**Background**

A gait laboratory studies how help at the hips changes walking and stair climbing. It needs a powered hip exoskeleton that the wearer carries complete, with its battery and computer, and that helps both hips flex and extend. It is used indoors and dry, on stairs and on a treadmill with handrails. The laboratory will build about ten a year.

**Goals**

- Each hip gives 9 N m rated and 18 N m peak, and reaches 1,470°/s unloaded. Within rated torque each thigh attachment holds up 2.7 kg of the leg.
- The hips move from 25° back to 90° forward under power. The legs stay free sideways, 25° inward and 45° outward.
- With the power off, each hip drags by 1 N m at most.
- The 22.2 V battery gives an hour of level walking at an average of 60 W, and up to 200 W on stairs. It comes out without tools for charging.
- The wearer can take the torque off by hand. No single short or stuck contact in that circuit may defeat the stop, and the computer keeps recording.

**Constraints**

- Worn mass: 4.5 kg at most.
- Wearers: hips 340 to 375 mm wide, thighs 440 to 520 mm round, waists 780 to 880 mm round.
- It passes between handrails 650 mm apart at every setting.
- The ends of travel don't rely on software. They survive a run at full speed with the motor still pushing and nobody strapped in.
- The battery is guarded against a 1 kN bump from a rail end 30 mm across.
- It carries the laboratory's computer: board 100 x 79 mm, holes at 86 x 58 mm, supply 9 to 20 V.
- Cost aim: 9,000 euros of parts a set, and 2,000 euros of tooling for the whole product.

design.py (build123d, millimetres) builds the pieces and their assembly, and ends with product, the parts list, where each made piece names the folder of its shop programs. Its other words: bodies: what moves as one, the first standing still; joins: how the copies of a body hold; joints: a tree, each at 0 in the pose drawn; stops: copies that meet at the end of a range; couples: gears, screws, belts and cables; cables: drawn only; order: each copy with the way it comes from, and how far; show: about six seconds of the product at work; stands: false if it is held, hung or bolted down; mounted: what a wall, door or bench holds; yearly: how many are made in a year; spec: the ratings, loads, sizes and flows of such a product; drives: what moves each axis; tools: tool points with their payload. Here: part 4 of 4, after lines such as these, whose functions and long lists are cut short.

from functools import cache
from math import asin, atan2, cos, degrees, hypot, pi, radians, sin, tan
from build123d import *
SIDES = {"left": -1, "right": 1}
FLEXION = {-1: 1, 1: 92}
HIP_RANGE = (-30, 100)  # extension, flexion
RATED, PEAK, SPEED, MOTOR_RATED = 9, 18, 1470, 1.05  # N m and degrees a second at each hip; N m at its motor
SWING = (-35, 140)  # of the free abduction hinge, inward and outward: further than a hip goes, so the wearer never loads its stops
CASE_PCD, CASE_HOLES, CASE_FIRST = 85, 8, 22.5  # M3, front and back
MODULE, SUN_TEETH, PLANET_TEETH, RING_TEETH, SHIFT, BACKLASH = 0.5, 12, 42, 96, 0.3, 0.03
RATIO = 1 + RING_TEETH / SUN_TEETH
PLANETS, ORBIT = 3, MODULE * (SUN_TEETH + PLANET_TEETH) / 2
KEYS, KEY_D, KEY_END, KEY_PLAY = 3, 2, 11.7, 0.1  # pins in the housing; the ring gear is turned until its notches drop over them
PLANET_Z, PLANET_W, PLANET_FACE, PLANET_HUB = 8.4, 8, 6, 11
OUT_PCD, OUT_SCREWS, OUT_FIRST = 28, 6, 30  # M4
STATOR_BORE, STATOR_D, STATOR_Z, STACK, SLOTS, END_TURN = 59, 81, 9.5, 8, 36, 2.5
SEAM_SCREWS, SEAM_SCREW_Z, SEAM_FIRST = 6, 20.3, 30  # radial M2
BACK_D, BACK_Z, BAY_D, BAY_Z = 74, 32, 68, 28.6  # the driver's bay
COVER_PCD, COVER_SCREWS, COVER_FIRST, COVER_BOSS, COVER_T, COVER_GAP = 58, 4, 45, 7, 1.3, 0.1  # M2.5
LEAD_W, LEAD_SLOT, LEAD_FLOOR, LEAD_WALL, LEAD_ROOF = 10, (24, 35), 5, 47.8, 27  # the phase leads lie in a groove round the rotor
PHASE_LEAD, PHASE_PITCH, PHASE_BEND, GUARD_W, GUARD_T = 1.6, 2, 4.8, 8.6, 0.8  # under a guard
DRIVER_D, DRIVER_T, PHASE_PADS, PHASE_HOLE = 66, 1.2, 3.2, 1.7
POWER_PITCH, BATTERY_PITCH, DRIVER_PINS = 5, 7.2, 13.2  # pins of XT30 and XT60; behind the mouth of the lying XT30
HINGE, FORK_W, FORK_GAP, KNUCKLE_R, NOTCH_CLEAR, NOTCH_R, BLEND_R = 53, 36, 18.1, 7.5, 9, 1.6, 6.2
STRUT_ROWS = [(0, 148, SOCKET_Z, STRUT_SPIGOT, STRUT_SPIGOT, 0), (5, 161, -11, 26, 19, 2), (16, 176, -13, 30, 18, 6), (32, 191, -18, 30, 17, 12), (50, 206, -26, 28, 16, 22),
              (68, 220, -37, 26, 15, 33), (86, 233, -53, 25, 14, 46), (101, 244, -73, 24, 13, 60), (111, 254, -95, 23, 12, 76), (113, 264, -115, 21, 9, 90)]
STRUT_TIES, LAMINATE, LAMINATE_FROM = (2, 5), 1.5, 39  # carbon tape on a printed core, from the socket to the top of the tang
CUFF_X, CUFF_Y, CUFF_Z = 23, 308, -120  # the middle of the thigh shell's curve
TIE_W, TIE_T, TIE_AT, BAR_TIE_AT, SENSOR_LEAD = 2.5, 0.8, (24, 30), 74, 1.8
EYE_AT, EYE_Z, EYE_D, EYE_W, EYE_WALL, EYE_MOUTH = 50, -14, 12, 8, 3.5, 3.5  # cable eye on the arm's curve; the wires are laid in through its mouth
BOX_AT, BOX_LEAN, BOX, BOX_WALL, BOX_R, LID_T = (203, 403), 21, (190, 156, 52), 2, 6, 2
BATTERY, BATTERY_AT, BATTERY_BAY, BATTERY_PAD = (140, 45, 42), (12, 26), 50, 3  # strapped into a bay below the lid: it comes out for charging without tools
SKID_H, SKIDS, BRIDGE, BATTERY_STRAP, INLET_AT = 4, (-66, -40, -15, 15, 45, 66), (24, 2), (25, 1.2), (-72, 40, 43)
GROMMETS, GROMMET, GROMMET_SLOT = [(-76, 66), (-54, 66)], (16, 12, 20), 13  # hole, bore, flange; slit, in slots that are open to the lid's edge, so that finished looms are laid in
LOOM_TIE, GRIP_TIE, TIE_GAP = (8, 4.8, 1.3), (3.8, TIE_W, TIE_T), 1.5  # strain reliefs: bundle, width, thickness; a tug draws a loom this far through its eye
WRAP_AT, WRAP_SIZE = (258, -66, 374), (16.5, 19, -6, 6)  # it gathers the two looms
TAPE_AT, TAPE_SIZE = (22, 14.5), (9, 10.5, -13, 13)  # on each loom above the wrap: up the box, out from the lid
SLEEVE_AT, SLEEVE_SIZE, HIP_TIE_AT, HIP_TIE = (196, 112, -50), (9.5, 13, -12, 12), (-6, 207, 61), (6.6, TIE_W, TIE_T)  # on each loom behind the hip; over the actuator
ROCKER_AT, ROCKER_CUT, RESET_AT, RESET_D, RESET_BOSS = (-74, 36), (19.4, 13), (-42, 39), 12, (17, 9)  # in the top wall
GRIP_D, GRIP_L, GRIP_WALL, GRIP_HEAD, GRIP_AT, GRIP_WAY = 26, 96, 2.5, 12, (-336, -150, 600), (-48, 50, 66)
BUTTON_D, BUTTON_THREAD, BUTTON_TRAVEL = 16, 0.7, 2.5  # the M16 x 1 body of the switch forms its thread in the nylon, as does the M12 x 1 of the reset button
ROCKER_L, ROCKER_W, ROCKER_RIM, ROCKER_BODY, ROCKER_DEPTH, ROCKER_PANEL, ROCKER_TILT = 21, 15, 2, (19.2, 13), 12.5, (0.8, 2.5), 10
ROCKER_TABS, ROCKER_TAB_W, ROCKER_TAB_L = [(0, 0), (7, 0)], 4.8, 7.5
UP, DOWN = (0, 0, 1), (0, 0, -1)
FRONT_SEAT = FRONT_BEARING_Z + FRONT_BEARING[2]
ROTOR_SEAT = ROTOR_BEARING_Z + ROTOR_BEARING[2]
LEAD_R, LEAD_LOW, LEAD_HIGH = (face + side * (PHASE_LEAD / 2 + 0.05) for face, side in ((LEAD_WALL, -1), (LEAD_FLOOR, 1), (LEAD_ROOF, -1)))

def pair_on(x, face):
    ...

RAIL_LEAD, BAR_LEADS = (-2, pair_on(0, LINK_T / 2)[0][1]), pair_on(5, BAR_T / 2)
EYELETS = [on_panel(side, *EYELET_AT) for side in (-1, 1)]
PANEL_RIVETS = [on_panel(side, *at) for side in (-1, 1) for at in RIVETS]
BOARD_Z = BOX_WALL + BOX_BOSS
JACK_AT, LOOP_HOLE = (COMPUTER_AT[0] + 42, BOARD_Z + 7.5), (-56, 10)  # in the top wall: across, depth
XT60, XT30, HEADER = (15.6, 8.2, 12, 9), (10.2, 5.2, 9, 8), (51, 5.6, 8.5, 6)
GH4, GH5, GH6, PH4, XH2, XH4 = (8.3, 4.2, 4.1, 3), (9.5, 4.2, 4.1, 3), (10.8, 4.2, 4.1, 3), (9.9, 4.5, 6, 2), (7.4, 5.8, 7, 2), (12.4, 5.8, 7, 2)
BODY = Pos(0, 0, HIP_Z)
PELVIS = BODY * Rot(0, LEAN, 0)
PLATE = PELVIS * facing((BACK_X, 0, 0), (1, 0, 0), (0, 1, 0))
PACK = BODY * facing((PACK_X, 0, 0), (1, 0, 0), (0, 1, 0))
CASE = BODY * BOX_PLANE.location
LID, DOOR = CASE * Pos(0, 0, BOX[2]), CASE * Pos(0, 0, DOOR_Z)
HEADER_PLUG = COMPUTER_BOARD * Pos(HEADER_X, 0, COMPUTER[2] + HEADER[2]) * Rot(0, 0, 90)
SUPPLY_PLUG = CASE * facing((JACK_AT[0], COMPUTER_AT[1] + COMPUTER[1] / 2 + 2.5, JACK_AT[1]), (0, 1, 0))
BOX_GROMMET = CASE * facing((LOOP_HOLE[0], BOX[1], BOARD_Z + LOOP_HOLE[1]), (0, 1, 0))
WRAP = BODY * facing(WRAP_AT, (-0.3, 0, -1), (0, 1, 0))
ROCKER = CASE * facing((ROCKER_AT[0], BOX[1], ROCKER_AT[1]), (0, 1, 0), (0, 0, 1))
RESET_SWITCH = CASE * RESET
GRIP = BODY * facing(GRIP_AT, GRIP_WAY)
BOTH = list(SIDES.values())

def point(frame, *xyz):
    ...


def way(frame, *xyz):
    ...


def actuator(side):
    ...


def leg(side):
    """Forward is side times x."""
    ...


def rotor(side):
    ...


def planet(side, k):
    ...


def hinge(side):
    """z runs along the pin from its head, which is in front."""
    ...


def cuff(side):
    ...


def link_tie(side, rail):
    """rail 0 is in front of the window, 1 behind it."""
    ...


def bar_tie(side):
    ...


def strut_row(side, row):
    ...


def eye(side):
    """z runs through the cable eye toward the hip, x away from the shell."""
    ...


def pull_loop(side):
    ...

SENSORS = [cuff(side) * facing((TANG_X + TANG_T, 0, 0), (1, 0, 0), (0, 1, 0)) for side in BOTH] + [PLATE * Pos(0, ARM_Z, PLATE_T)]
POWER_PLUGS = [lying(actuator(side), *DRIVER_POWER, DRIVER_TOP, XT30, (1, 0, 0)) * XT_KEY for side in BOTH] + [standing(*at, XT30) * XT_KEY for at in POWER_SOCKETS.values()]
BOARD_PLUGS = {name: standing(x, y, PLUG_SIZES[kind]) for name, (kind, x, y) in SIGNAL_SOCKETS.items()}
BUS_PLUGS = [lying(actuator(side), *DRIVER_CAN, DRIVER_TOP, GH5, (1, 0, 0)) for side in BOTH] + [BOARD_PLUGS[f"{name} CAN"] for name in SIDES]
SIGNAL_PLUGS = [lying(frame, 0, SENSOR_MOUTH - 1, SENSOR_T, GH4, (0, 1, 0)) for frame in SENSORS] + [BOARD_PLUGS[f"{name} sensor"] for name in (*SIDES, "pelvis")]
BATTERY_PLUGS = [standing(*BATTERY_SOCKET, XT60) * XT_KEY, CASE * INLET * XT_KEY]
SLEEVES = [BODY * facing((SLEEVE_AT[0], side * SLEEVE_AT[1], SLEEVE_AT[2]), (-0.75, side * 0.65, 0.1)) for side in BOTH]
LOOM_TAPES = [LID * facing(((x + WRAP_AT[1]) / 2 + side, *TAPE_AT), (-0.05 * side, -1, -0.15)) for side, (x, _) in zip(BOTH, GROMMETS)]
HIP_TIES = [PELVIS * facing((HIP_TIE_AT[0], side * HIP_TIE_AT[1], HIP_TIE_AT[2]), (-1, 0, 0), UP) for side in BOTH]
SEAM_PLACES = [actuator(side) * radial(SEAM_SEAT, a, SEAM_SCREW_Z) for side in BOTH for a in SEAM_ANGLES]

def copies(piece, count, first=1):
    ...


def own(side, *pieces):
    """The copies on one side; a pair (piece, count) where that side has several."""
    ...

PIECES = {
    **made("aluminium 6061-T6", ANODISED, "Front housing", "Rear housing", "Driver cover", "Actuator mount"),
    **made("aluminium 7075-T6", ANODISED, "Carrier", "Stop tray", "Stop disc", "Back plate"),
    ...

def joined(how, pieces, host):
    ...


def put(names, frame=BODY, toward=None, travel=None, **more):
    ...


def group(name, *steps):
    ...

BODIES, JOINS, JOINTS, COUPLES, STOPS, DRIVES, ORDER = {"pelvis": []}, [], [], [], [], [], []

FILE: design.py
for name, side in SIDES.items():
    one = lambda piece: own(side, piece)[0]
    k, shell, strut, case, thigh = int(side > 0), f"{name.title()} pelvis shell-1", f"{name.title()} strut-1", actuator(side), leg(side)
    planets, cups, needles, pins = (own(side, (piece, PLANETS)) for piece in ("Planet", "Needle bearing cup", "Needle bearing needles", "Planet pin"))
    rings = lambda bearing: own(side, f"{bearing} bearing outer ring", f"{bearing} bearing inner ring")
    bushes, laminate, belt = own(side, ("Hinge bush", 2)), f"{name.title()} laminate-1", f"{name.title()} belt-1"
    tapes = own(side, "Thigh loop tape", "Thigh hook tape")

    BODIES[f"{name} link"] = own(side, "Output link", "Stop disc", ("Link screw", OUT_SCREWS), ("Link tie", 2), "Stop pin", "Hinge pin", "Hinge shim", "Hinge circlip", "Carrier", "Carrier cap", ("Carrier screw", PLANETS),
                                 "Output bearing inner ring", "Carrier bearing inner ring", "Sun bearing outer ring") + pins + needles
    BODIES[f"{name} thigh"] = own(side, "Hinge bar", "Strut socket", ("Bar washer", 2), ("Bar screw", 2), "Thigh shell", ("Cuff insert", 2), ("Cuff screw", 2), "Thigh pad", "Thigh strap", "Strap ring", "Sensor board",
                                  "Signal socket", "Signal plug", "Sensor cap", ("Sensor insert", 2), ("Thigh sensor screw", 2), "Bar tie", "Upper strut tie", "Lower strut tie") + [strut, laminate] + bushes + tapes
    BODIES[f"{name} rotor"] = own(side, "Sun shaft", "Rotor hub", "Sun pin", "Rotor magnet ring", "Encoder magnet", "Rotor bearing inner ring", "Sun bearing inner ring")
    hip = {"type": "hinge", "on": "pelvis", "at": point(case, 0, 0, FRONT_SEAT), "axis": [0, 1, 0]}
    JOINTS += [{**hip, "name": f"{name} hip", "moves": f"{name} link", "range": [end - FLEXION[side] for end in HIP_RANGE]},
               {"name": f"{name} abduction", "type": "hinge", "on": f"{name} link", "moves": f"{name} thigh", "at": point(hinge(side), 0, 0, FORK_W / 2), "axis": way(thigh, -1, 0, 0),
                "range": list(SWING), "holds_by": "load"},  # it swings freely: the wearer's thigh carries and moves it
               {**hip, "name": f"{name} rotor", "moves": f"{name} rotor", "at": point(case, 0, 0, ROTOR_SEAT)}]
    COUPLES += [{"follows": f"{name} rotor", "drive": f"{name} hip", "ratio": RATIO, "between": [one("Sun shaft"), planets[0]], "planet": True}]
    for n, wheel in enumerate(planets):
        BODIES[f"{name} planet {n + 1}"] = [wheel, cups[n]]
        JOINTS += [{**hip, "name": f"{name} planet {n + 1}", "on": f"{name} link", "moves": f"{name} planet {n + 1}", "at": point(planet(side, n), 0, 0, PLANET_W / 2)}]
        COUPLES += [{"follows": f"{name} planet {n + 1}", "drive": f"{name} hip", "ratio": -RING_TEETH / PLANET_TEETH, "between": [wheel, one("Ring gear")], "planet": True}]
        JOINS += [[cups[n], wheel, "press"]]
    STOPS += [{"joint": f"{name} hip", "at": end - FLEXION[side], "between": own(side, "Stop disc", "Stop buffer")} for end in HIP_RANGE]
    STOPS += [{"joint": f"{name} abduction", "at": end, "between": own(side, "Hinge bar", stop)} for end, stop in zip(SWING, ("Stop pin", "Output link"))]
    DRIVES += [{"joint": f"{name} hip", "by": own(side, "Stator stack", "Rotor magnet ring"), "rated": RATED, "peak": PEAK, "speed": SPEED, "brake": False}]

    JOINS += [*joined("press", own(side, ("Ring pin", KEYS)), one("Front housing")),
              *joined("glue", own(side, "Ring gear", "Output bearing outer ring", "Carrier bearing outer ring", "Stator stack", "Lead guard"), one("Front housing")),
              *joined("press", own(side, "Output bearing inner ring", "Sun bearing outer ring") + pins, one("Carrier")),
              *joined("press", own(side, "Sun pin", "Rotor bearing inner ring"), one("Rotor hub")),
              *joined("glue", own(side, "Sun shaft", "Rotor magnet ring", "Encoder magnet"), one("Rotor hub")),
              own(side, "Carrier bearing inner ring", "Carrier cap") + ["press"], own(side, "Rotor bearing outer ring", "Rear housing") + ["glue"],
              own(side, "Sun bearing inner ring", "Sun shaft") + ["glue"], *joined("solder", own(side, "Power socket", "Bus socket"), one("Driver board")),
              own(side, "Stop buffer", "Stop tray") + ["glue"], *joined("press", own(side, "Stop pin", "Hinge pin"), one("Output link")), *joined("press", bushes, one("Hinge bar")),
              *joined("glue", [strut, one("Strut socket")], laminate), own(side, "Hinge circlip", "Hinge pin") + ["snap"],
              *joined("press", own(side, ("Cuff insert", 2)), one("Thigh shell")), *joined("press", own(side, ("Sensor insert", 2)), strut),
              own(side, "Thigh pad", "Thigh shell") + ["glue"], own(side, "Thigh strap", "Thigh shell") + ["glue"],  # a dab under the strut's bridge keeps the strap from wandering
              *joined("sew", tapes, one("Thigh strap")), own(side, "Thigh strap", "Strap ring") + ["tie"],  # the ring lies in a sewn fold
              own(side, "Signal socket", "Sensor board") + ["solder"], *joined("tie", own(side, ("Link tie", 2)), one("Output link")), own(side, "Bar tie", "Hinge bar") + ["tie"],
              *joined("tie", own(side, "Upper strut tie", "Lower strut tie"), laminate),
              *joined("press", own(side, ("Shell insert", 4)) + copies("Shell insert", 4, 9 + 4 * k), shell), [one("Hip pad"), shell, "glue"],
              *joined("sew", own(side, "Pull loop", "Waist band", "Corset loop tape"), "Corset-1"),
              *joined("sew", [one("Strap slider"), "Pack panel-1"], one("Shoulder tab")),
              *joined("sew", [one("Shoulder strap"), "Pack panel-1"], f"{name.title()} side strap-1")]

    pin = hinge(side)
    ORDER += [
        *[group(f"{name} planet {n + 1}", put(planets[n]), put([cups[n], needles[n]], case, UP, 10)) for n in range(PLANETS)],
        # Each tight ring is pressed on by itself, aside; the bearing then slides into its other seat, so that no force goes through the balls
        group(f"{name} carrier", put(one("Carrier")), put(pins, case, UP, 30), put(rings("Sun"), case, UP, 20), put(rings("Output"), case, UP, 24)),
        group(f"{name} cap", put(one("Carrier cap")), put(rings("Carrier"), case, DOWN, 8)),
        group(f"{name} rotor", put(one("Rotor hub")), put(rings("Rotor"), case, UP, 6), put(one("Sun shaft"), case, DOWN, 14), put(one("Sun pin"), rotor(side), (1, 0, 0), 52),
              put(one("Rotor magnet ring"), case, DOWN, 20), put(one("Encoder magnet"), case, UP, 5)),
        group(f"{name} driver", put(one("Driver board")), put(own(side, "Power socket", "Bus socket"), case, UP, 5)),
        group(f"{name} actuator", put(one("Front housing")), put(own(side, ("Ring pin", KEYS)), case, DOWN, 12), put(one("Ring gear"), case, UP, 18),
              put(f"@{name} carrier", case, DOWN, 23), *[put(f"@{name} planet {n + 1}", case, UP, 18) for n in range(PLANETS)],
              put(f"@{name} cap", case, UP, 10), put(own(side, ("Carrier screw", PLANETS)), case, UP, 15), put(own(side, "Stator stack", "Stator winding"), case, UP, 19),
              put(one("Lead guard"), case, UP, 21), put(f"@{name} rotor", case, UP, 22), put(one("Rear housing"), case, UP, 14),
              *[put(bolt, place, UP, 7) for bolt, place in zip(own(side, ("Housing screw", SEAM_SCREWS)), SEAM_PLACES[k * SEAM_SCREWS:])],
              put(f"@{name} driver", case, UP, 5), put(one("Driver cover"), case, UP, 8), put(own(side, ("Cover screw", COVER_SCREWS)), case, UP, 12),
              put(one("Actuator mount"), case, UP, 12), put(own(side, ("Actuator screw", CASE_HOLES)), case, UP, 16),
              put(one("Stop tray"), case, DOWN, 16), put(own(side, ("Stop screw", CASE_HOLES)), case, DOWN, 20), put(one("Stop buffer"), case, DOWN, 14)),
        group(f"{name} strap", put(one("Strap ring")), *[put(layer, in_place="threaded") for layer in (one("Thigh strap"), *tapes)]),
        group(f"{name} cuff", put(one("Thigh shell")), put(own(side, ("Cuff insert", 2)), cuff(side), (1, 0, 0), 8), put(one("Thigh pad"), cuff(side), (-1, 0, 0), 40),
              put(f"@{name} strap", path=[way(cuff(side), 12, 0, 0), way(cuff(side), 0, 0, -80)])),
        group(f"{name} sensor", put(one("Sensor board")), put(one("Signal socket"), SENSORS[k], UP, 5)),
        group(f"{name} strut", put(strut), put(laminate, in_place="wound"), put(own(side, ("Sensor insert", 2)), SENSORS[k], UP, 7),
              put(f"@{name} cuff", path=[way(cuff(side), -15, 0, 0), way(cuff(side), 0, 0, -120)]), put(own(side, ("Cuff screw", 2)), SENSORS[k], UP, 25), put(f"@{name} sensor", SENSORS[k], UP, 10),
              put(one("Sensor cap"), SENSORS[k], UP, 12), put(own(side, ("Thigh sensor screw", 2)), SENSORS[k], UP, 16), put(one("Strut socket"), thigh, (0, 1, 0), 48)),
        group(f"{name} bar", put(one("Hinge bar")), *[put(bush, pin, toward, 9) for bush, toward in zip(bushes, (DOWN, UP))]),
        group(f"{name} leg", put(one("Output link")), put(one("Stop pin"), pin, DOWN, 36), put(f"@{name} bar", thigh, (0, -1, 0), 22), put(one("Hinge pin"), pin, DOWN, 42), put(one("Hinge shim"), pin, UP, 5),
              put(one("Hinge circlip"), pin, UP, 5), put(f"@{name} strut", thigh, DOWN, 30), put(own(side, ("Bar washer", 2)), thigh, UP, 5), put(own(side, ("Bar screw", 2)), thigh, UP, 38)),
        group(f"{name} pelvis shell", put(shell), put(own(side, ("Shell insert", 4)), thigh, UP, 10), put(copies("Shell insert", 4, 9 + 4 * k), PLATE, UP, 10))]

JOINTS += [{"name": "hand switch", "type": "ball", "on": "pelvis", "moves": "hand switch", "at": point(GRIP, 0, 0, -GRIP_L), "axis": way(GRIP, *UP), "slack": True},  # the wearer holds it at the end of its lead
           {"name": "stop button", "type": "slide", "on": "hand switch", "moves": "stop button", "at": point(GRIP, 0, 0, 0), "axis": way(GRIP, *DOWN), "range": [0, BUTTON_TRAVEL]},
           {"name": "reset button", "type": "slide", "on": "pelvis", "moves": "reset button", "at": point(RESET_SWITCH, 0, 0, 0), "axis": way(RESET_SWITCH, *DOWN), "range": [0, BUTTON_TRAVEL]},
           {"name": "main switch", "type": "hinge", "on": "pelvis", "moves": "main switch", "at": point(ROCKER, 0, 0, 1), "axis": way(ROCKER, 0, 1, 0), "range": [0, 2 * ROCKER_TILT]}]
BODIES |= {"hand switch": ["Hand grip-1", "Stop switch body-1", "Grip grommet-1", "Grip tie-1"], "stop button": ["Stop switch button-1"], "reset button": ["Reset switch button-1"],
           "main switch": ["Main switch rocker-1"]}
BOX_SOCKETS = ["Battery socket-1", *copies("Power socket", 2, 3), *copies("Bus socket", 2, 3), *copies("Signal socket", 3, 4), *[f"{kind} socket-1" for kind in ("Data", "Stop", "Outlet", "Panel")]]
JOINS += [["Sacrum pad-1", "Spine post-1", "glue"], ["Lumbar pad-1", "Lumbar plate-1", "glue"], ["Corset-1", "Lumbar panel-1", "sew"], ["Side loop tape-1", "Corset-1", "sew"], ["Flap hook tape-1", "Front flap-1", "sew"],
          *joined("stake", copies("Eyelet", 2), "Lumbar panel-1"), ["Signal socket-3", "Sensor board-3", "solder"], ["Pack pad-1", "Pack panel-1", "glue"],
          ["Back strap-1", "Pack panel-1", "sew"], *joined("press", copies("Pack insert", 8), "Pack shell-1"),
          *joined("press", copies("Board insert", 8) + copies("Lid insert", 4) + copies("Door insert", 2), "Electronics box-1"), ["Main switch housing-1", "Electronics box-1", "snap"],
          *joined("glue", ["Battery pad-1", "Battery socket-2"], "Electronics box-1"), *joined("tie", ["Battery-1", "Electronics box-1"], "Battery strap-1"),
          ["Header socket-1", "Computer board-1", "solder"], ["Supply plug-1", "Computer board-1", "press"],  # held by the jack's contact spring
          *joined("snap", copies("Lid grommet", 2), "Box lid-1"), ["Box grommet-1", "Electronics box-1", "snap"], ["Grip grommet-1", "Hand grip-1", "snap"],
          *joined("solder", BOX_SOCKETS, "Interface board-1")]
OUT_OF_BAY = [way(CASE, 0, -14, 0), way(CASE, 0, 0, 20)]
ORDER += [
    group("pelvis sensor", put("Sensor board-3"), put("Signal socket-3", PLATE, UP, 5)),
    group("corset", put("Lumbar panel-1"), put("Corset-1", PLATE, DOWN, 90), *[put(name, PELVIS * place, UP, 12) for name, place in zip(copies("Panel rivet", len(PANEL_RIVETS)) + copies("Eyelet", 2), PANEL_RIVETS + EYELETS)],
          put(copies("Waist band", 2), PELVIS, DOWN, 40), put(copies("Corset loop tape", 2), PLATE, DOWN, 20), put("Flap hook tape-1", PLATE, DOWN, 20), put("Front flap-1", PLATE, DOWN, 20),
          put("Side loop tape-1", PELVIS, (0, 1, 0), 20), *[put(own(side, "Pull loop"), pull_loop(side), (1, 0, 0), 10) for side in BOTH]),
    group("interface board", put("Interface board-1"), put(BOX_SOCKETS, CASE, UP, 5)),
    group("lid", put("Box lid-1"), put(copies("Lid grommet", 2), CASE, UP, 8), put(copies("Loom tie", 2), in_place="tied")),
    group("shoulder straps", put("Pack panel-1"), put(copies("Shoulder tab", 2), PACK, DOWN, 30), *[put(own(side, "Strap slider"), along=own(side, "Shoulder tab")[0]) for side in BOTH],
          put(copies("Shoulder strap", 2), in_place="threaded")),
    group("pack shell", put("Pack shell-1"), put(copies("Pack insert", 4), PACK, DOWN, 10), put(copies("Pack insert", 4, 5), CASE, UP, 10)),
    group("box", put("Electronics box-1"), put(copies("Board insert", 8), CASE, UP, 55), put(copies("Lid insert", 4) + copies("Door insert", 2), CASE, UP, 8), put("Box grommet-1", BOX_GROMMET, UP, 8),
          put("Battery socket-2", path=OUT_OF_BAY)),
    group("computer", put("Computer board-1"), put("Header socket-1", CASE, UP, 5), put("Header plug-1", CASE, UP, 8), put("Computer module-1", CASE, UP, 15), put(copies("Module screw", 2), CASE, UP, 25)),
    group("backpack", put("@shoulder straps"), put("Back strap-1", PACK, UP, 20), put("Pack pad-1", PACK, DOWN, 20), *[put(f"{name.title()} side strap-1", BODY, (0, side, 0), 130) for name, side in SIDES.items()],
          put("@pack shell", PACK, UP, 20), put(copies("Pack washer", 4), PACK, DOWN, 15), put(copies("Pack screw", 4), PACK, DOWN, 25),
          put("@box", CASE, UP, 20), put(copies("Box screw", 4), CASE, UP, 62), put("@computer", CASE, UP, 50), put("Supply plug-1", SUPPLY_PLUG, UP, 15), put("@interface board", CASE, UP, 50),
          put(copies("Board screw", 8), CASE, UP, 52), put([name.replace("socket", "plug") for name in BOX_SOCKETS], CASE, UP, 45),
          put(["Main switch housing-1", "Main switch rocker-1"], ROCKER, UP, 25), put(["Reset switch body-1", "Reset switch button-1"], RESET_SWITCH, UP, 28),
          put("@lid", CASE, UP, 12), put(copies("Lid screw", 4), CASE, UP, 10), put("Battery pad-1", CASE, UP, 52)),
    group("hand switch", put("Hand grip-1"), put("Grip grommet-1", GRIP, DOWN, 8), put("Grip tie-1", GRIP, UP, GRIP_L), put(["Stop switch body-1", "Stop switch button-1"], GRIP, UP, 36)),
    put("Back plate-1"), put("Spine post-1", PLATE, DOWN, 20), put(copies("Plate washer", 4, 9), PLATE, UP, 6), put(copies("Post screw", 4), PLATE, UP, 14),
    *[put(f"@{name} pelvis shell", PLATE, DOWN, 20) for name in SIDES], put(copies("Plate washer", 8), PLATE, UP, 6), put(copies("Plate screw", 8), PLATE, UP, 15),
    put("@pelvis sensor", PLATE, UP, 10), put("Sensor cap-3", PLATE, UP, 12), put(copies("Pelvis sensor screw", 2), PLATE, UP, 20), put("Sacrum pad-1", PLATE, DOWN, 15)]
for name, side in SIDES.items():
    ORDER += [put(own(side, "Hip pad"), leg(side), DOWN, 15), put(f"@{name} actuator", leg(side), UP, 20), put(own(side, ("Mount screw", 4)), leg(side), UP, 45),
              put(own(side, "Stop disc"), leg(side), UP, 14), put(f"@{name} leg", leg(side), UP, 25), put(own(side, ("Link screw", OUT_SCREWS)), leg(side), UP, 26)]

ORDER += [put("@corset", PELVIS, UP, 140), put("Lumbar plate-1", PLATE, DOWN, 8), put(copies("Panel screw", 4), PLATE, DOWN, 15), put("Lumbar pad-1", PLATE, DOWN, 10),
          put(["Left belt-1", "Right belt-1"], in_place="threaded"), put("Buckle plug-1", along="Left belt-1"), put("Buckle socket-1", along="Right belt-1"),
          put("@backpack", BODY, UP, 60), put(copies("Back strap rivet", 2), PLATE, UP, 12)]
for side in BOTH:  # the finished looms are laid into their eyes, plugged in and tied
    ORDER += [put(own(side, "Power plug", "Bus plug"), actuator(side), (1, 0, 0), 30), put(own(side, "Signal plug"), SIGNAL_PLUGS[side > 0], UP, 9),
              put(own(side, ("Link tie", 2), "Bar tie", "Upper strut tie", "Lower strut tie", "Hip tie"), in_place="tied")]
ORDER += [put("Signal plug-3", SIGNAL_PLUGS[2], UP, 9), put("@hand switch", BODY, UP, 60), put(copies("Loom tie", 2, 3), in_place="tied"), put(["Loom wrap-1", *copies("Loom tape", 2), *copies("Loom sleeve", 2)], in_place="wound"),
          put("Battery-1", CASE, UP, 52), put("Battery strap-1", in_place="threaded"), put("Battery plug-2", path=OUT_OF_BAY),
          put("Battery door-1", path=[way(CASE, 0, 0, 2), way(CASE, 200, 0, 0)]), put(copies("Door screw", 2), CASE, UP, 10)]


# ---------------------------------------------------------------- electrics
# Battery rail, 22.2 V (25.2 V full): the 6S pack gives 30 A and cuts off when empty. It plugs into an XT60 behind the bay's door, where it is isolated, and is charged outside by that plug and its balance socket.
#   Two 2.5 mm2 leads go on to the interface board; its 20 A fuse comes first. Level walking takes about 60 W on average, so the 73 Wh last an hour.
# Motor rail, 22.2 V, 4 A a hip at rated torque in a stride and 9 A at peak: from the fuse through the 31 A relay. A red and a black 1.5 mm2 lead with XT30 plugs reach each driver.
#   A 100 ohm resistor charges the rail first, and a comparator closes the relay only at 90 %. A diode across the relay returns braking current to the battery; a 26 V suppressor takes it if the pack has cut off.
# Control rail, 22.2 V, 1.1 A: a 2 A fuse guards its thin leads; the main switch follows. It feeds the converters and the stop circuit, and doesn't leave the box.
# Drivers' rail, 5 V, 0.2 A: a step-down converter feeds each driver's controller and encoder by the CAN lead, so that they count the turns through a stop. 5 V is under the gate drivers' lock-out of 8 V.
# Stop circuit, 22.2 V, 0.15 A, behind a 0.5 A fuse: the hand switch has two normally closed contacts, each on a sheathed twin lead and with a relay that holds itself once the reset button on the box is pressed.
#   Contact A lies in the plus of its relay, which feeds the motor relay's coil and the precharge. Contact B lies in the minus of its relay, which feeds the gate drivers by RUN. Either takes the torque off by itself.
#   A short within one lead leaves the other channel; one between the two leads, or from RUN to the ground core that parts it from the 5 V, blows the fuse. Releasing the hand switch starts nothing.
#   The computer reads both contacts on the multiplexer's inputs, and the drivers report RUN and the motor rail. It asks for a trial stop at each start, and gives no torque once the channels have disagreed.
# Computer rail, 12 V, 1.3 A: a step-down converter on the control rail feeds the computer and its fan by the barrel plug; the hand switch leaves it on.
# Logic rail, 3.3 V, 0.1 A: a regulator on the 12 V rail feeds the CAN transceiver, the I2C multiplexer and the three inertial sensors.
# Motors: each driver's three half bridges give 11 A rated and 22 A peak by three 1 mm2 phase leads in PTFE. 22 A x 0.095 N m/A x 9 x 0.96 = 18 N m;
#   22.2 V x 100 rpm/V / 9 = 1480 degrees a second without load. There are no brakes.
# Encoders: a chip on the underside of each driver reads the rotor's magnet; the hip is zeroed standing, after the main switch. The reading repeats every 40 degrees of the hip:
#   the inertial sensors of thigh and pelvis say which turn it is. Torque, angle, voltages and temperature travel on the orange five-core CAN lead.
# Inertial sensors: two shielded twisted pairs, clock with ground and data with 3.3 V, reach each thigh and the pelvis (I2C, 100 kHz, a multiplexer channel each). A six-core lead joins the board to the computer's header.
# Cores that end in JST GH plugs are 0.9 mm over their insulation. A sensor lead runs pin to pin: 1 is 3.3 V, 2 data, 3 ground, 4 clock.
RED, DARK, ORANGE, GREY = "#b8502e plastic", "#2a1c18 plastic", "#d98a55 plastic", "#a8a5a2 plastic"
# Diameter, finish and place within a loom
WIRES = {"plus": (2.6, RED, (1.4, 0)), "minus": (2.6, DARK, (-1.4, 0)), "CAN": (2.6, ORANGE, (0, 2.3)), "sensor data": (SENSOR_LEAD, GREY, (-1, -2.3)), "sensor clock": (SENSOR_LEAD, GREY, (1, -2.3)),
         "twin A": (SENSOR_LEAD, ORANGE, (-2.2, 2.1)), "twin B": (SENSOR_LEAD, RED, (2.2, 2.1))}
PAIR_PITCH, PAIR_TWIST, XH_PITCH, PANEL_LEAD = 2, 3, 2.5, 1.4  # two leads lie further apart where they turn over before a plug


def at(frame, *xyz, along=None, body="pelvis"):
    return body, Vector(point(frame, *xyz)), Vector(way(frame, *along)).normalized() if along else None


def out_of(frame, size, x=0):
    return at(frame, x, 0, size[3], along=UP)


def into(frame, size, x=0, body="pelvis"):
    return at(frame, x, 0, size[3], along=DOWN, body=body)


def aimed(route):
    """Where no way is given, a cable runs on halfway between its two chords."""
    chord = lambda k: (route[k + 1][1] - route[k][1]).normalized()
    return [(body, spot, (chord(k - 1) + chord(k)).normalized() if along is None else along) for k, (body, spot, along) in enumerate(route)]


def lane(route, place, across=(0, 1, 0)):
    """The way of one wire of a loom."""
    across, wire = Vector(across), []
    for body, spot, along in aimed(route):
        across = (across - along * across.dot(along)).normalized()
        wire.append((body, spot + across * place[0] + along.cross(across) * place[1], along))
    return wire


def cable(diameter, finish, *route):
    return {"d": diameter, "finish": finish, "through": [[body, list(spot), list(along)] for body, spot, along in aimed(route)]}


def from_box(side):
    """Out of a grommet, down over the door, through the tape and the wrap."""
    x, y = GROMMETS[side > 0]
    return [at(LID, x, y, -2 - LOOM_TIE[1], along=UP), at(LID, x, y, LID_T + 3, along=UP), at(LID, x - side, y - 16, 19, along=(0, -1, 0)),
            *[at(LOOM_TAPES[side > 0], 0, 0, z, along=UP) for z in TAPE_SIZE[2:]], *[at(WRAP, side * 4, 0, z, along=UP) for z in WRAP_SIZE[2:]]]


def through_eye(side):
    return [at(eye(side), 0, 0, z, along=UP) for z in (-EYE_W / 2, EYE_W / 2 + TIE_GAP + LOOM_TIE[1])]


def to_hip(side):
    """From the box, hanging down the back, through the sleeve and the eye."""
    sleeve = [at(SLEEVES[side > 0], 0, 0, z, along=UP) for z in SLEEVE_SIZE[2:]]
    return [*from_box(side), *[at(BODY, *p) for p in HANGING[side]], *sleeve, at(BODY, 156, side * 152, -38), *through_eye(side)]


HANGING = {-1: [(274, -72, 300), (293, -70, 205), (272, -68, 112), (245, -68, 45), (248, -70, -18), (232, -83, -50)],
           1: [(262, -56, 310), (284, -30, 215), (280, 10, 120), (262, 42, 50), (266, 60, -15), (238, 80, -50)]}
PELVIS_LEAD = [(240, -58, 290), (228, -54, 120), (226, -50, 10), (214, -42, -26), (202, -32, 4), (214, -22, 62), (200, -12, 96), (180, -4, 72)]
# The inlet's leads lie in a loop between the looms, so that their plug can be drawn and laid aside
INLET_LOOP = {-1: [(-67, 66, 46), (-74, 93, 46), (-62, 99, 42), (-52, 85, 40), (-63, 65, 40)],
              1: [(-70, 70, 42), (-66, 97, 48), (-56, 101, 41), (-53, 91, 33), (-67, 66, 42)]}
HAND_LEAD = [(92, -214, -2), (47, -226, 52), (-86, -232, 223), (-222, -228, 428)]


def sensor_way(name, k):
    """One of the two leads down a leg: a slack loop at the hip, the ties, a bow over the hinge, the strut."""
    side, link, thigh, down = SIDES[name], f"{name} link", f"{name} thigh", (0, -1, 0)
    on_leg = lambda body, x, y, z, along=None: at(leg(side), side * x, y, z, body=body, along=along)
    tied = lambda body, frame, spot, sign: at(frame, *spot, 0, body=body, along=(0, 0, sign))
    aside = PAIR_PITCH * k
    return [at(PELVIS, 98, side * (206 + aside), -6), at(PELVIS, 68, side * (230 + aside), 6 - aside), at(PELVIS, 38, side * (270 + aside), 2 - 2 * aside),
            on_leg(link, (9, 0)[k], (-8, -6)[k], 19 + aside), tied(link, link_tie(side, k), RAIL_LEAD, side * (1 - 2 * k)),
            on_leg(link, (1, -7)[k], 3 - HINGE, 22), tied(thigh, bar_tie(side), BAR_LEADS[k], -side),
            on_leg(thigh, -10 - aside, -96, 10), on_leg(thigh, -11.5 - aside, -142, 4), on_leg(thigh, -1 - aside, -161 - aside, 3),
            *[tied(thigh, strut_row(side, row), pair_on(0, STRUT_ROWS[row][4] / 2 + (row not in STRUT_TIES))[k], side) for row in range(STRUT_TIES[0], len(STRUT_ROWS) - 1)],
            at(SENSORS[side > 0], 0, 30, 3 + PAIR_TWIST * k, body=thigh), into(SIGNAL_PLUGS[side > 0], GH4, aside - PAIR_PITCH / 2, thigh)]


def phase_way(side, n):
    """From the winding, in the housing's groove under the guard, and along the rear housing's channel to the driver."""
    pad = sum(LEAD_SLOT) / 2
    return [at(actuator(side), -r, n * (PHASE_PADS if r == pad else PHASE_PITCH), z, along=along) for r, z, along in (
        (STATOR_D / 2 - 5, STATOR_Z - END_TURN - 0.6, (-1, 0, -0.3)), (LEAD_R - PHASE_BEND, LEAD_LOW, (-1, 0, 0)), (LEAD_R, LEAD_LOW + PHASE_BEND, UP), (LEAD_R, LEAD_HIGH - PHASE_BEND, UP),
        (LEAD_R - PHASE_BEND, LEAD_HIGH, (1, 0, 0)), (pad + PHASE_BEND, LEAD_HIGH, (1, 0, 0)), (pad, LEAD_HIGH + PHASE_BEND, UP), (pad, BACK_Z, UP))]


CABLES = []
for name, side in SIDES.items():
    k, loom = int(side > 0), to_hip(side)
    over_hip = [at(PELVIS, 94, side * 204, 10), at(PELVIS, 46, side * 207, 52), *[at(HIP_TIES[k], 0, 0, z, along=UP) for z in (-1, TIE_W + 1)], at(PELVIS, -36, side * 209, 56),
                at(PELVIS, -62, side * 200, 35, along=(-0.15, -side * 0.8, -0.6))]
    for wire, start, end in (("plus", out_of(POWER_PLUGS[2 + k], XT30, -POWER_PITCH / 2), into(POWER_PLUGS[k], XT30, -POWER_PITCH / 2)),
                             ("minus", out_of(POWER_PLUGS[2 + k], XT30, POWER_PITCH / 2), into(POWER_PLUGS[k], XT30, POWER_PITCH / 2)),
                             ("CAN", out_of(BUS_PLUGS[2 + k], GH5), into(BUS_PLUGS[k], GH5))):
        CABLES += [cable(*WIRES[wire][:2], start, *lane(loom + over_hip, WIRES[wire][2]), end)]
    for n, wire in enumerate(("sensor data", "sensor clock")):
        CABLES += [cable(*WIRES[wire][:2], out_of(SIGNAL_PLUGS[3 + k], GH4, (n - 0.5) * PAIR_PITCH), *lane(loom, WIRES[wire][2]), *sensor_way(name, n))]
    CABLES += [cable(PHASE_LEAD, DARK, *phase_way(side, n)) for n in (-1, 0, 1)]
for wire, n in (("twin A", -1), ("twin B", 1)):
    pin, (diameter, finish, place) = n * PAIR_PITCH / 2, WIRES[wire]
    to_hand = [at(BODY, x, y + pin, z) for x, y, z in HAND_LEAD] + [at(GRIP, pin, 0, z, along=UP) for z in (-GRIP_L - 3, -GRIP_L + 7)]
    to_sacrum = [at(BODY, x, y + pin, z) for x, y, z in PELVIS_LEAD[:-1]] + [at(BODY, x + n * PAIR_TWIST / 2, y, z) for x, y, z in PELVIS_LEAD[-1:]]
    switches = lambda k: out_of(BOARD_PLUGS["box switches"], XH4, (k + n / 2) * XH_PITCH)
    CABLES += [cable(diameter, finish, out_of(BOARD_PLUGS["hand switch"], PH4, 2 * pin), *lane(to_hip(-1), place), *to_hand, at(GRIP, n * BUTTON_D / 4, 0, -1 - 2 * BUTTON_D, along=UP, body="hand switch")),
               cable(diameter, finish, out_of(SIGNAL_PLUGS[5], GH4, pin), *lane(from_box(1), place), *to_sacrum, into(SIGNAL_PLUGS[2], GH4, pin)),
               cable(PANEL_LEAD, RED, switches(-1), at(CASE, -48 + pin, 100, 38), at(CASE, -70, 116, ROCKER_AT[1] + 3.5 + 3.5 * n), at(ROCKER, 3.5 + 3.5 * n, 0, -ROCKER_DEPTH - ROCKER_TAB_L, along=UP)),
               cable(PANEL_LEAD, ORANGE, switches(1), at(CASE, -35 + pin, 108, 38), at(RESET_SWITCH, n * RESET_D / 4, 0, -1 - 2 * RESET_D, along=UP)),
               cable(3.2, (RED, DARK)[n > 0], at(CASE, BATTERY_AT[0] - BATTERY[0] / 2, 12, 30 - 2.5 * n, along=(-1, 0, 0)), at(CASE, INLET_AT[0] - 3.6 * n - 2, 15, 36 - 2 * n),
                     into(BATTERY_PLUGS[1], XT60, n * BATTERY_PITCH / 2)),
               cable(3.2, (RED, DARK)[n > 0], at(BATTERY_PLUGS[1], n * BATTERY_PITCH / 2, 0, -XT60[2], along=DOWN), *[at(CASE, *spot) for spot in INLET_LOOP[n]],
                     into(BATTERY_PLUGS[0], XT60, n * BATTERY_PITCH / 2))]
CABLES += [cable(2.8, GREY, out_of(BOARD_PLUGS["computer"], GH6), at(CASE, -36, 120, 32), into(HEADER_PLUG, HEADER, 12))]
CABLES += [cable(2.2, DARK, out_of(BOARD_PLUGS["computer supply"], XH2), at(CASE, -42, 132, 28), *[at(CASE, LOOP_HOLE[0], y, BOARD_Z + LOOP_HOLE[1], along=(0, 1, 0)) for y in (BOX[1] - 4, BOX[1] + 4)],
                 at(CASE, -44, 180, 2), at(CASE, 0, 196, -12), at(CASE, 56, 194, 4), at(SUPPLY_PLUG, 0, 0, 14, along=DOWN))]

STRIDE = lambda left, right: {"left hip": left - FLEXION[-1], "right hip": right - FLEXION[1]}
product = {
    "name": "Powered hip exoskeleton",
    "yearly": 10,
    "pieces": PIECES, "bodies": BODIES, "joins": JOINS, "joints": JOINTS, "stops": STOPS, "couples": COUPLES, "drives": DRIVES, "cables": CABLES, "order": ORDER,
    "show": [{"move": STRIDE(0, 0), "seconds": 1.2},
             {"move": STRIDE(35, -20), "seconds": 0.7}, {"move": STRIDE(-20, 35), "seconds": 0.9}, {"move": STRIDE(35, -20), "seconds": 0.9},
             {"move": {**STRIDE(90, 0), "left abduction": 12, "right abduction": 8}, "seconds": 1.1},
             {"move": {**STRIDE(FLEXION[-1], FLEXION[1]), "left abduction": 0, "right abduction": 0}, "seconds": 1.3}],
    # It has no payload: each cuff lifts this share of the wearer's leg within the rated torque
    "tools": [{"on": own(side, "Thigh shell")[0], "at": point(cuff(side), 0, 0, 0), "payload_kg": 2.7} for side in BOTH],
    "stands": False,
    "mounted": ["Hip pad-1", "Hip pad-2"],  # it is worn: hips, waist, shoulders and thighs carry it
    "spec": {"grams": 4500, "volts": 22.2, "watts": 200,  # both hips at rated torque on stairs, and the computer
             "work": [{"drive": f"{name} rotor", "by": "motor", "out": f"{name} hip", "newtons": 1000 * RATED, "rated": 1000 * MOTOR_RATED} for name in SIDES],
             "loads": [{"joint": f"{name} hip", "newton_metres": PEAK} for name in SIDES]
             + [{"on": own(side, "Thigh shell")[0], "newtons": round(1000 * PEAK / CUFF_Y), "way": way(cuff(side), -1, 0, 0)} for side in BOTH]},
}
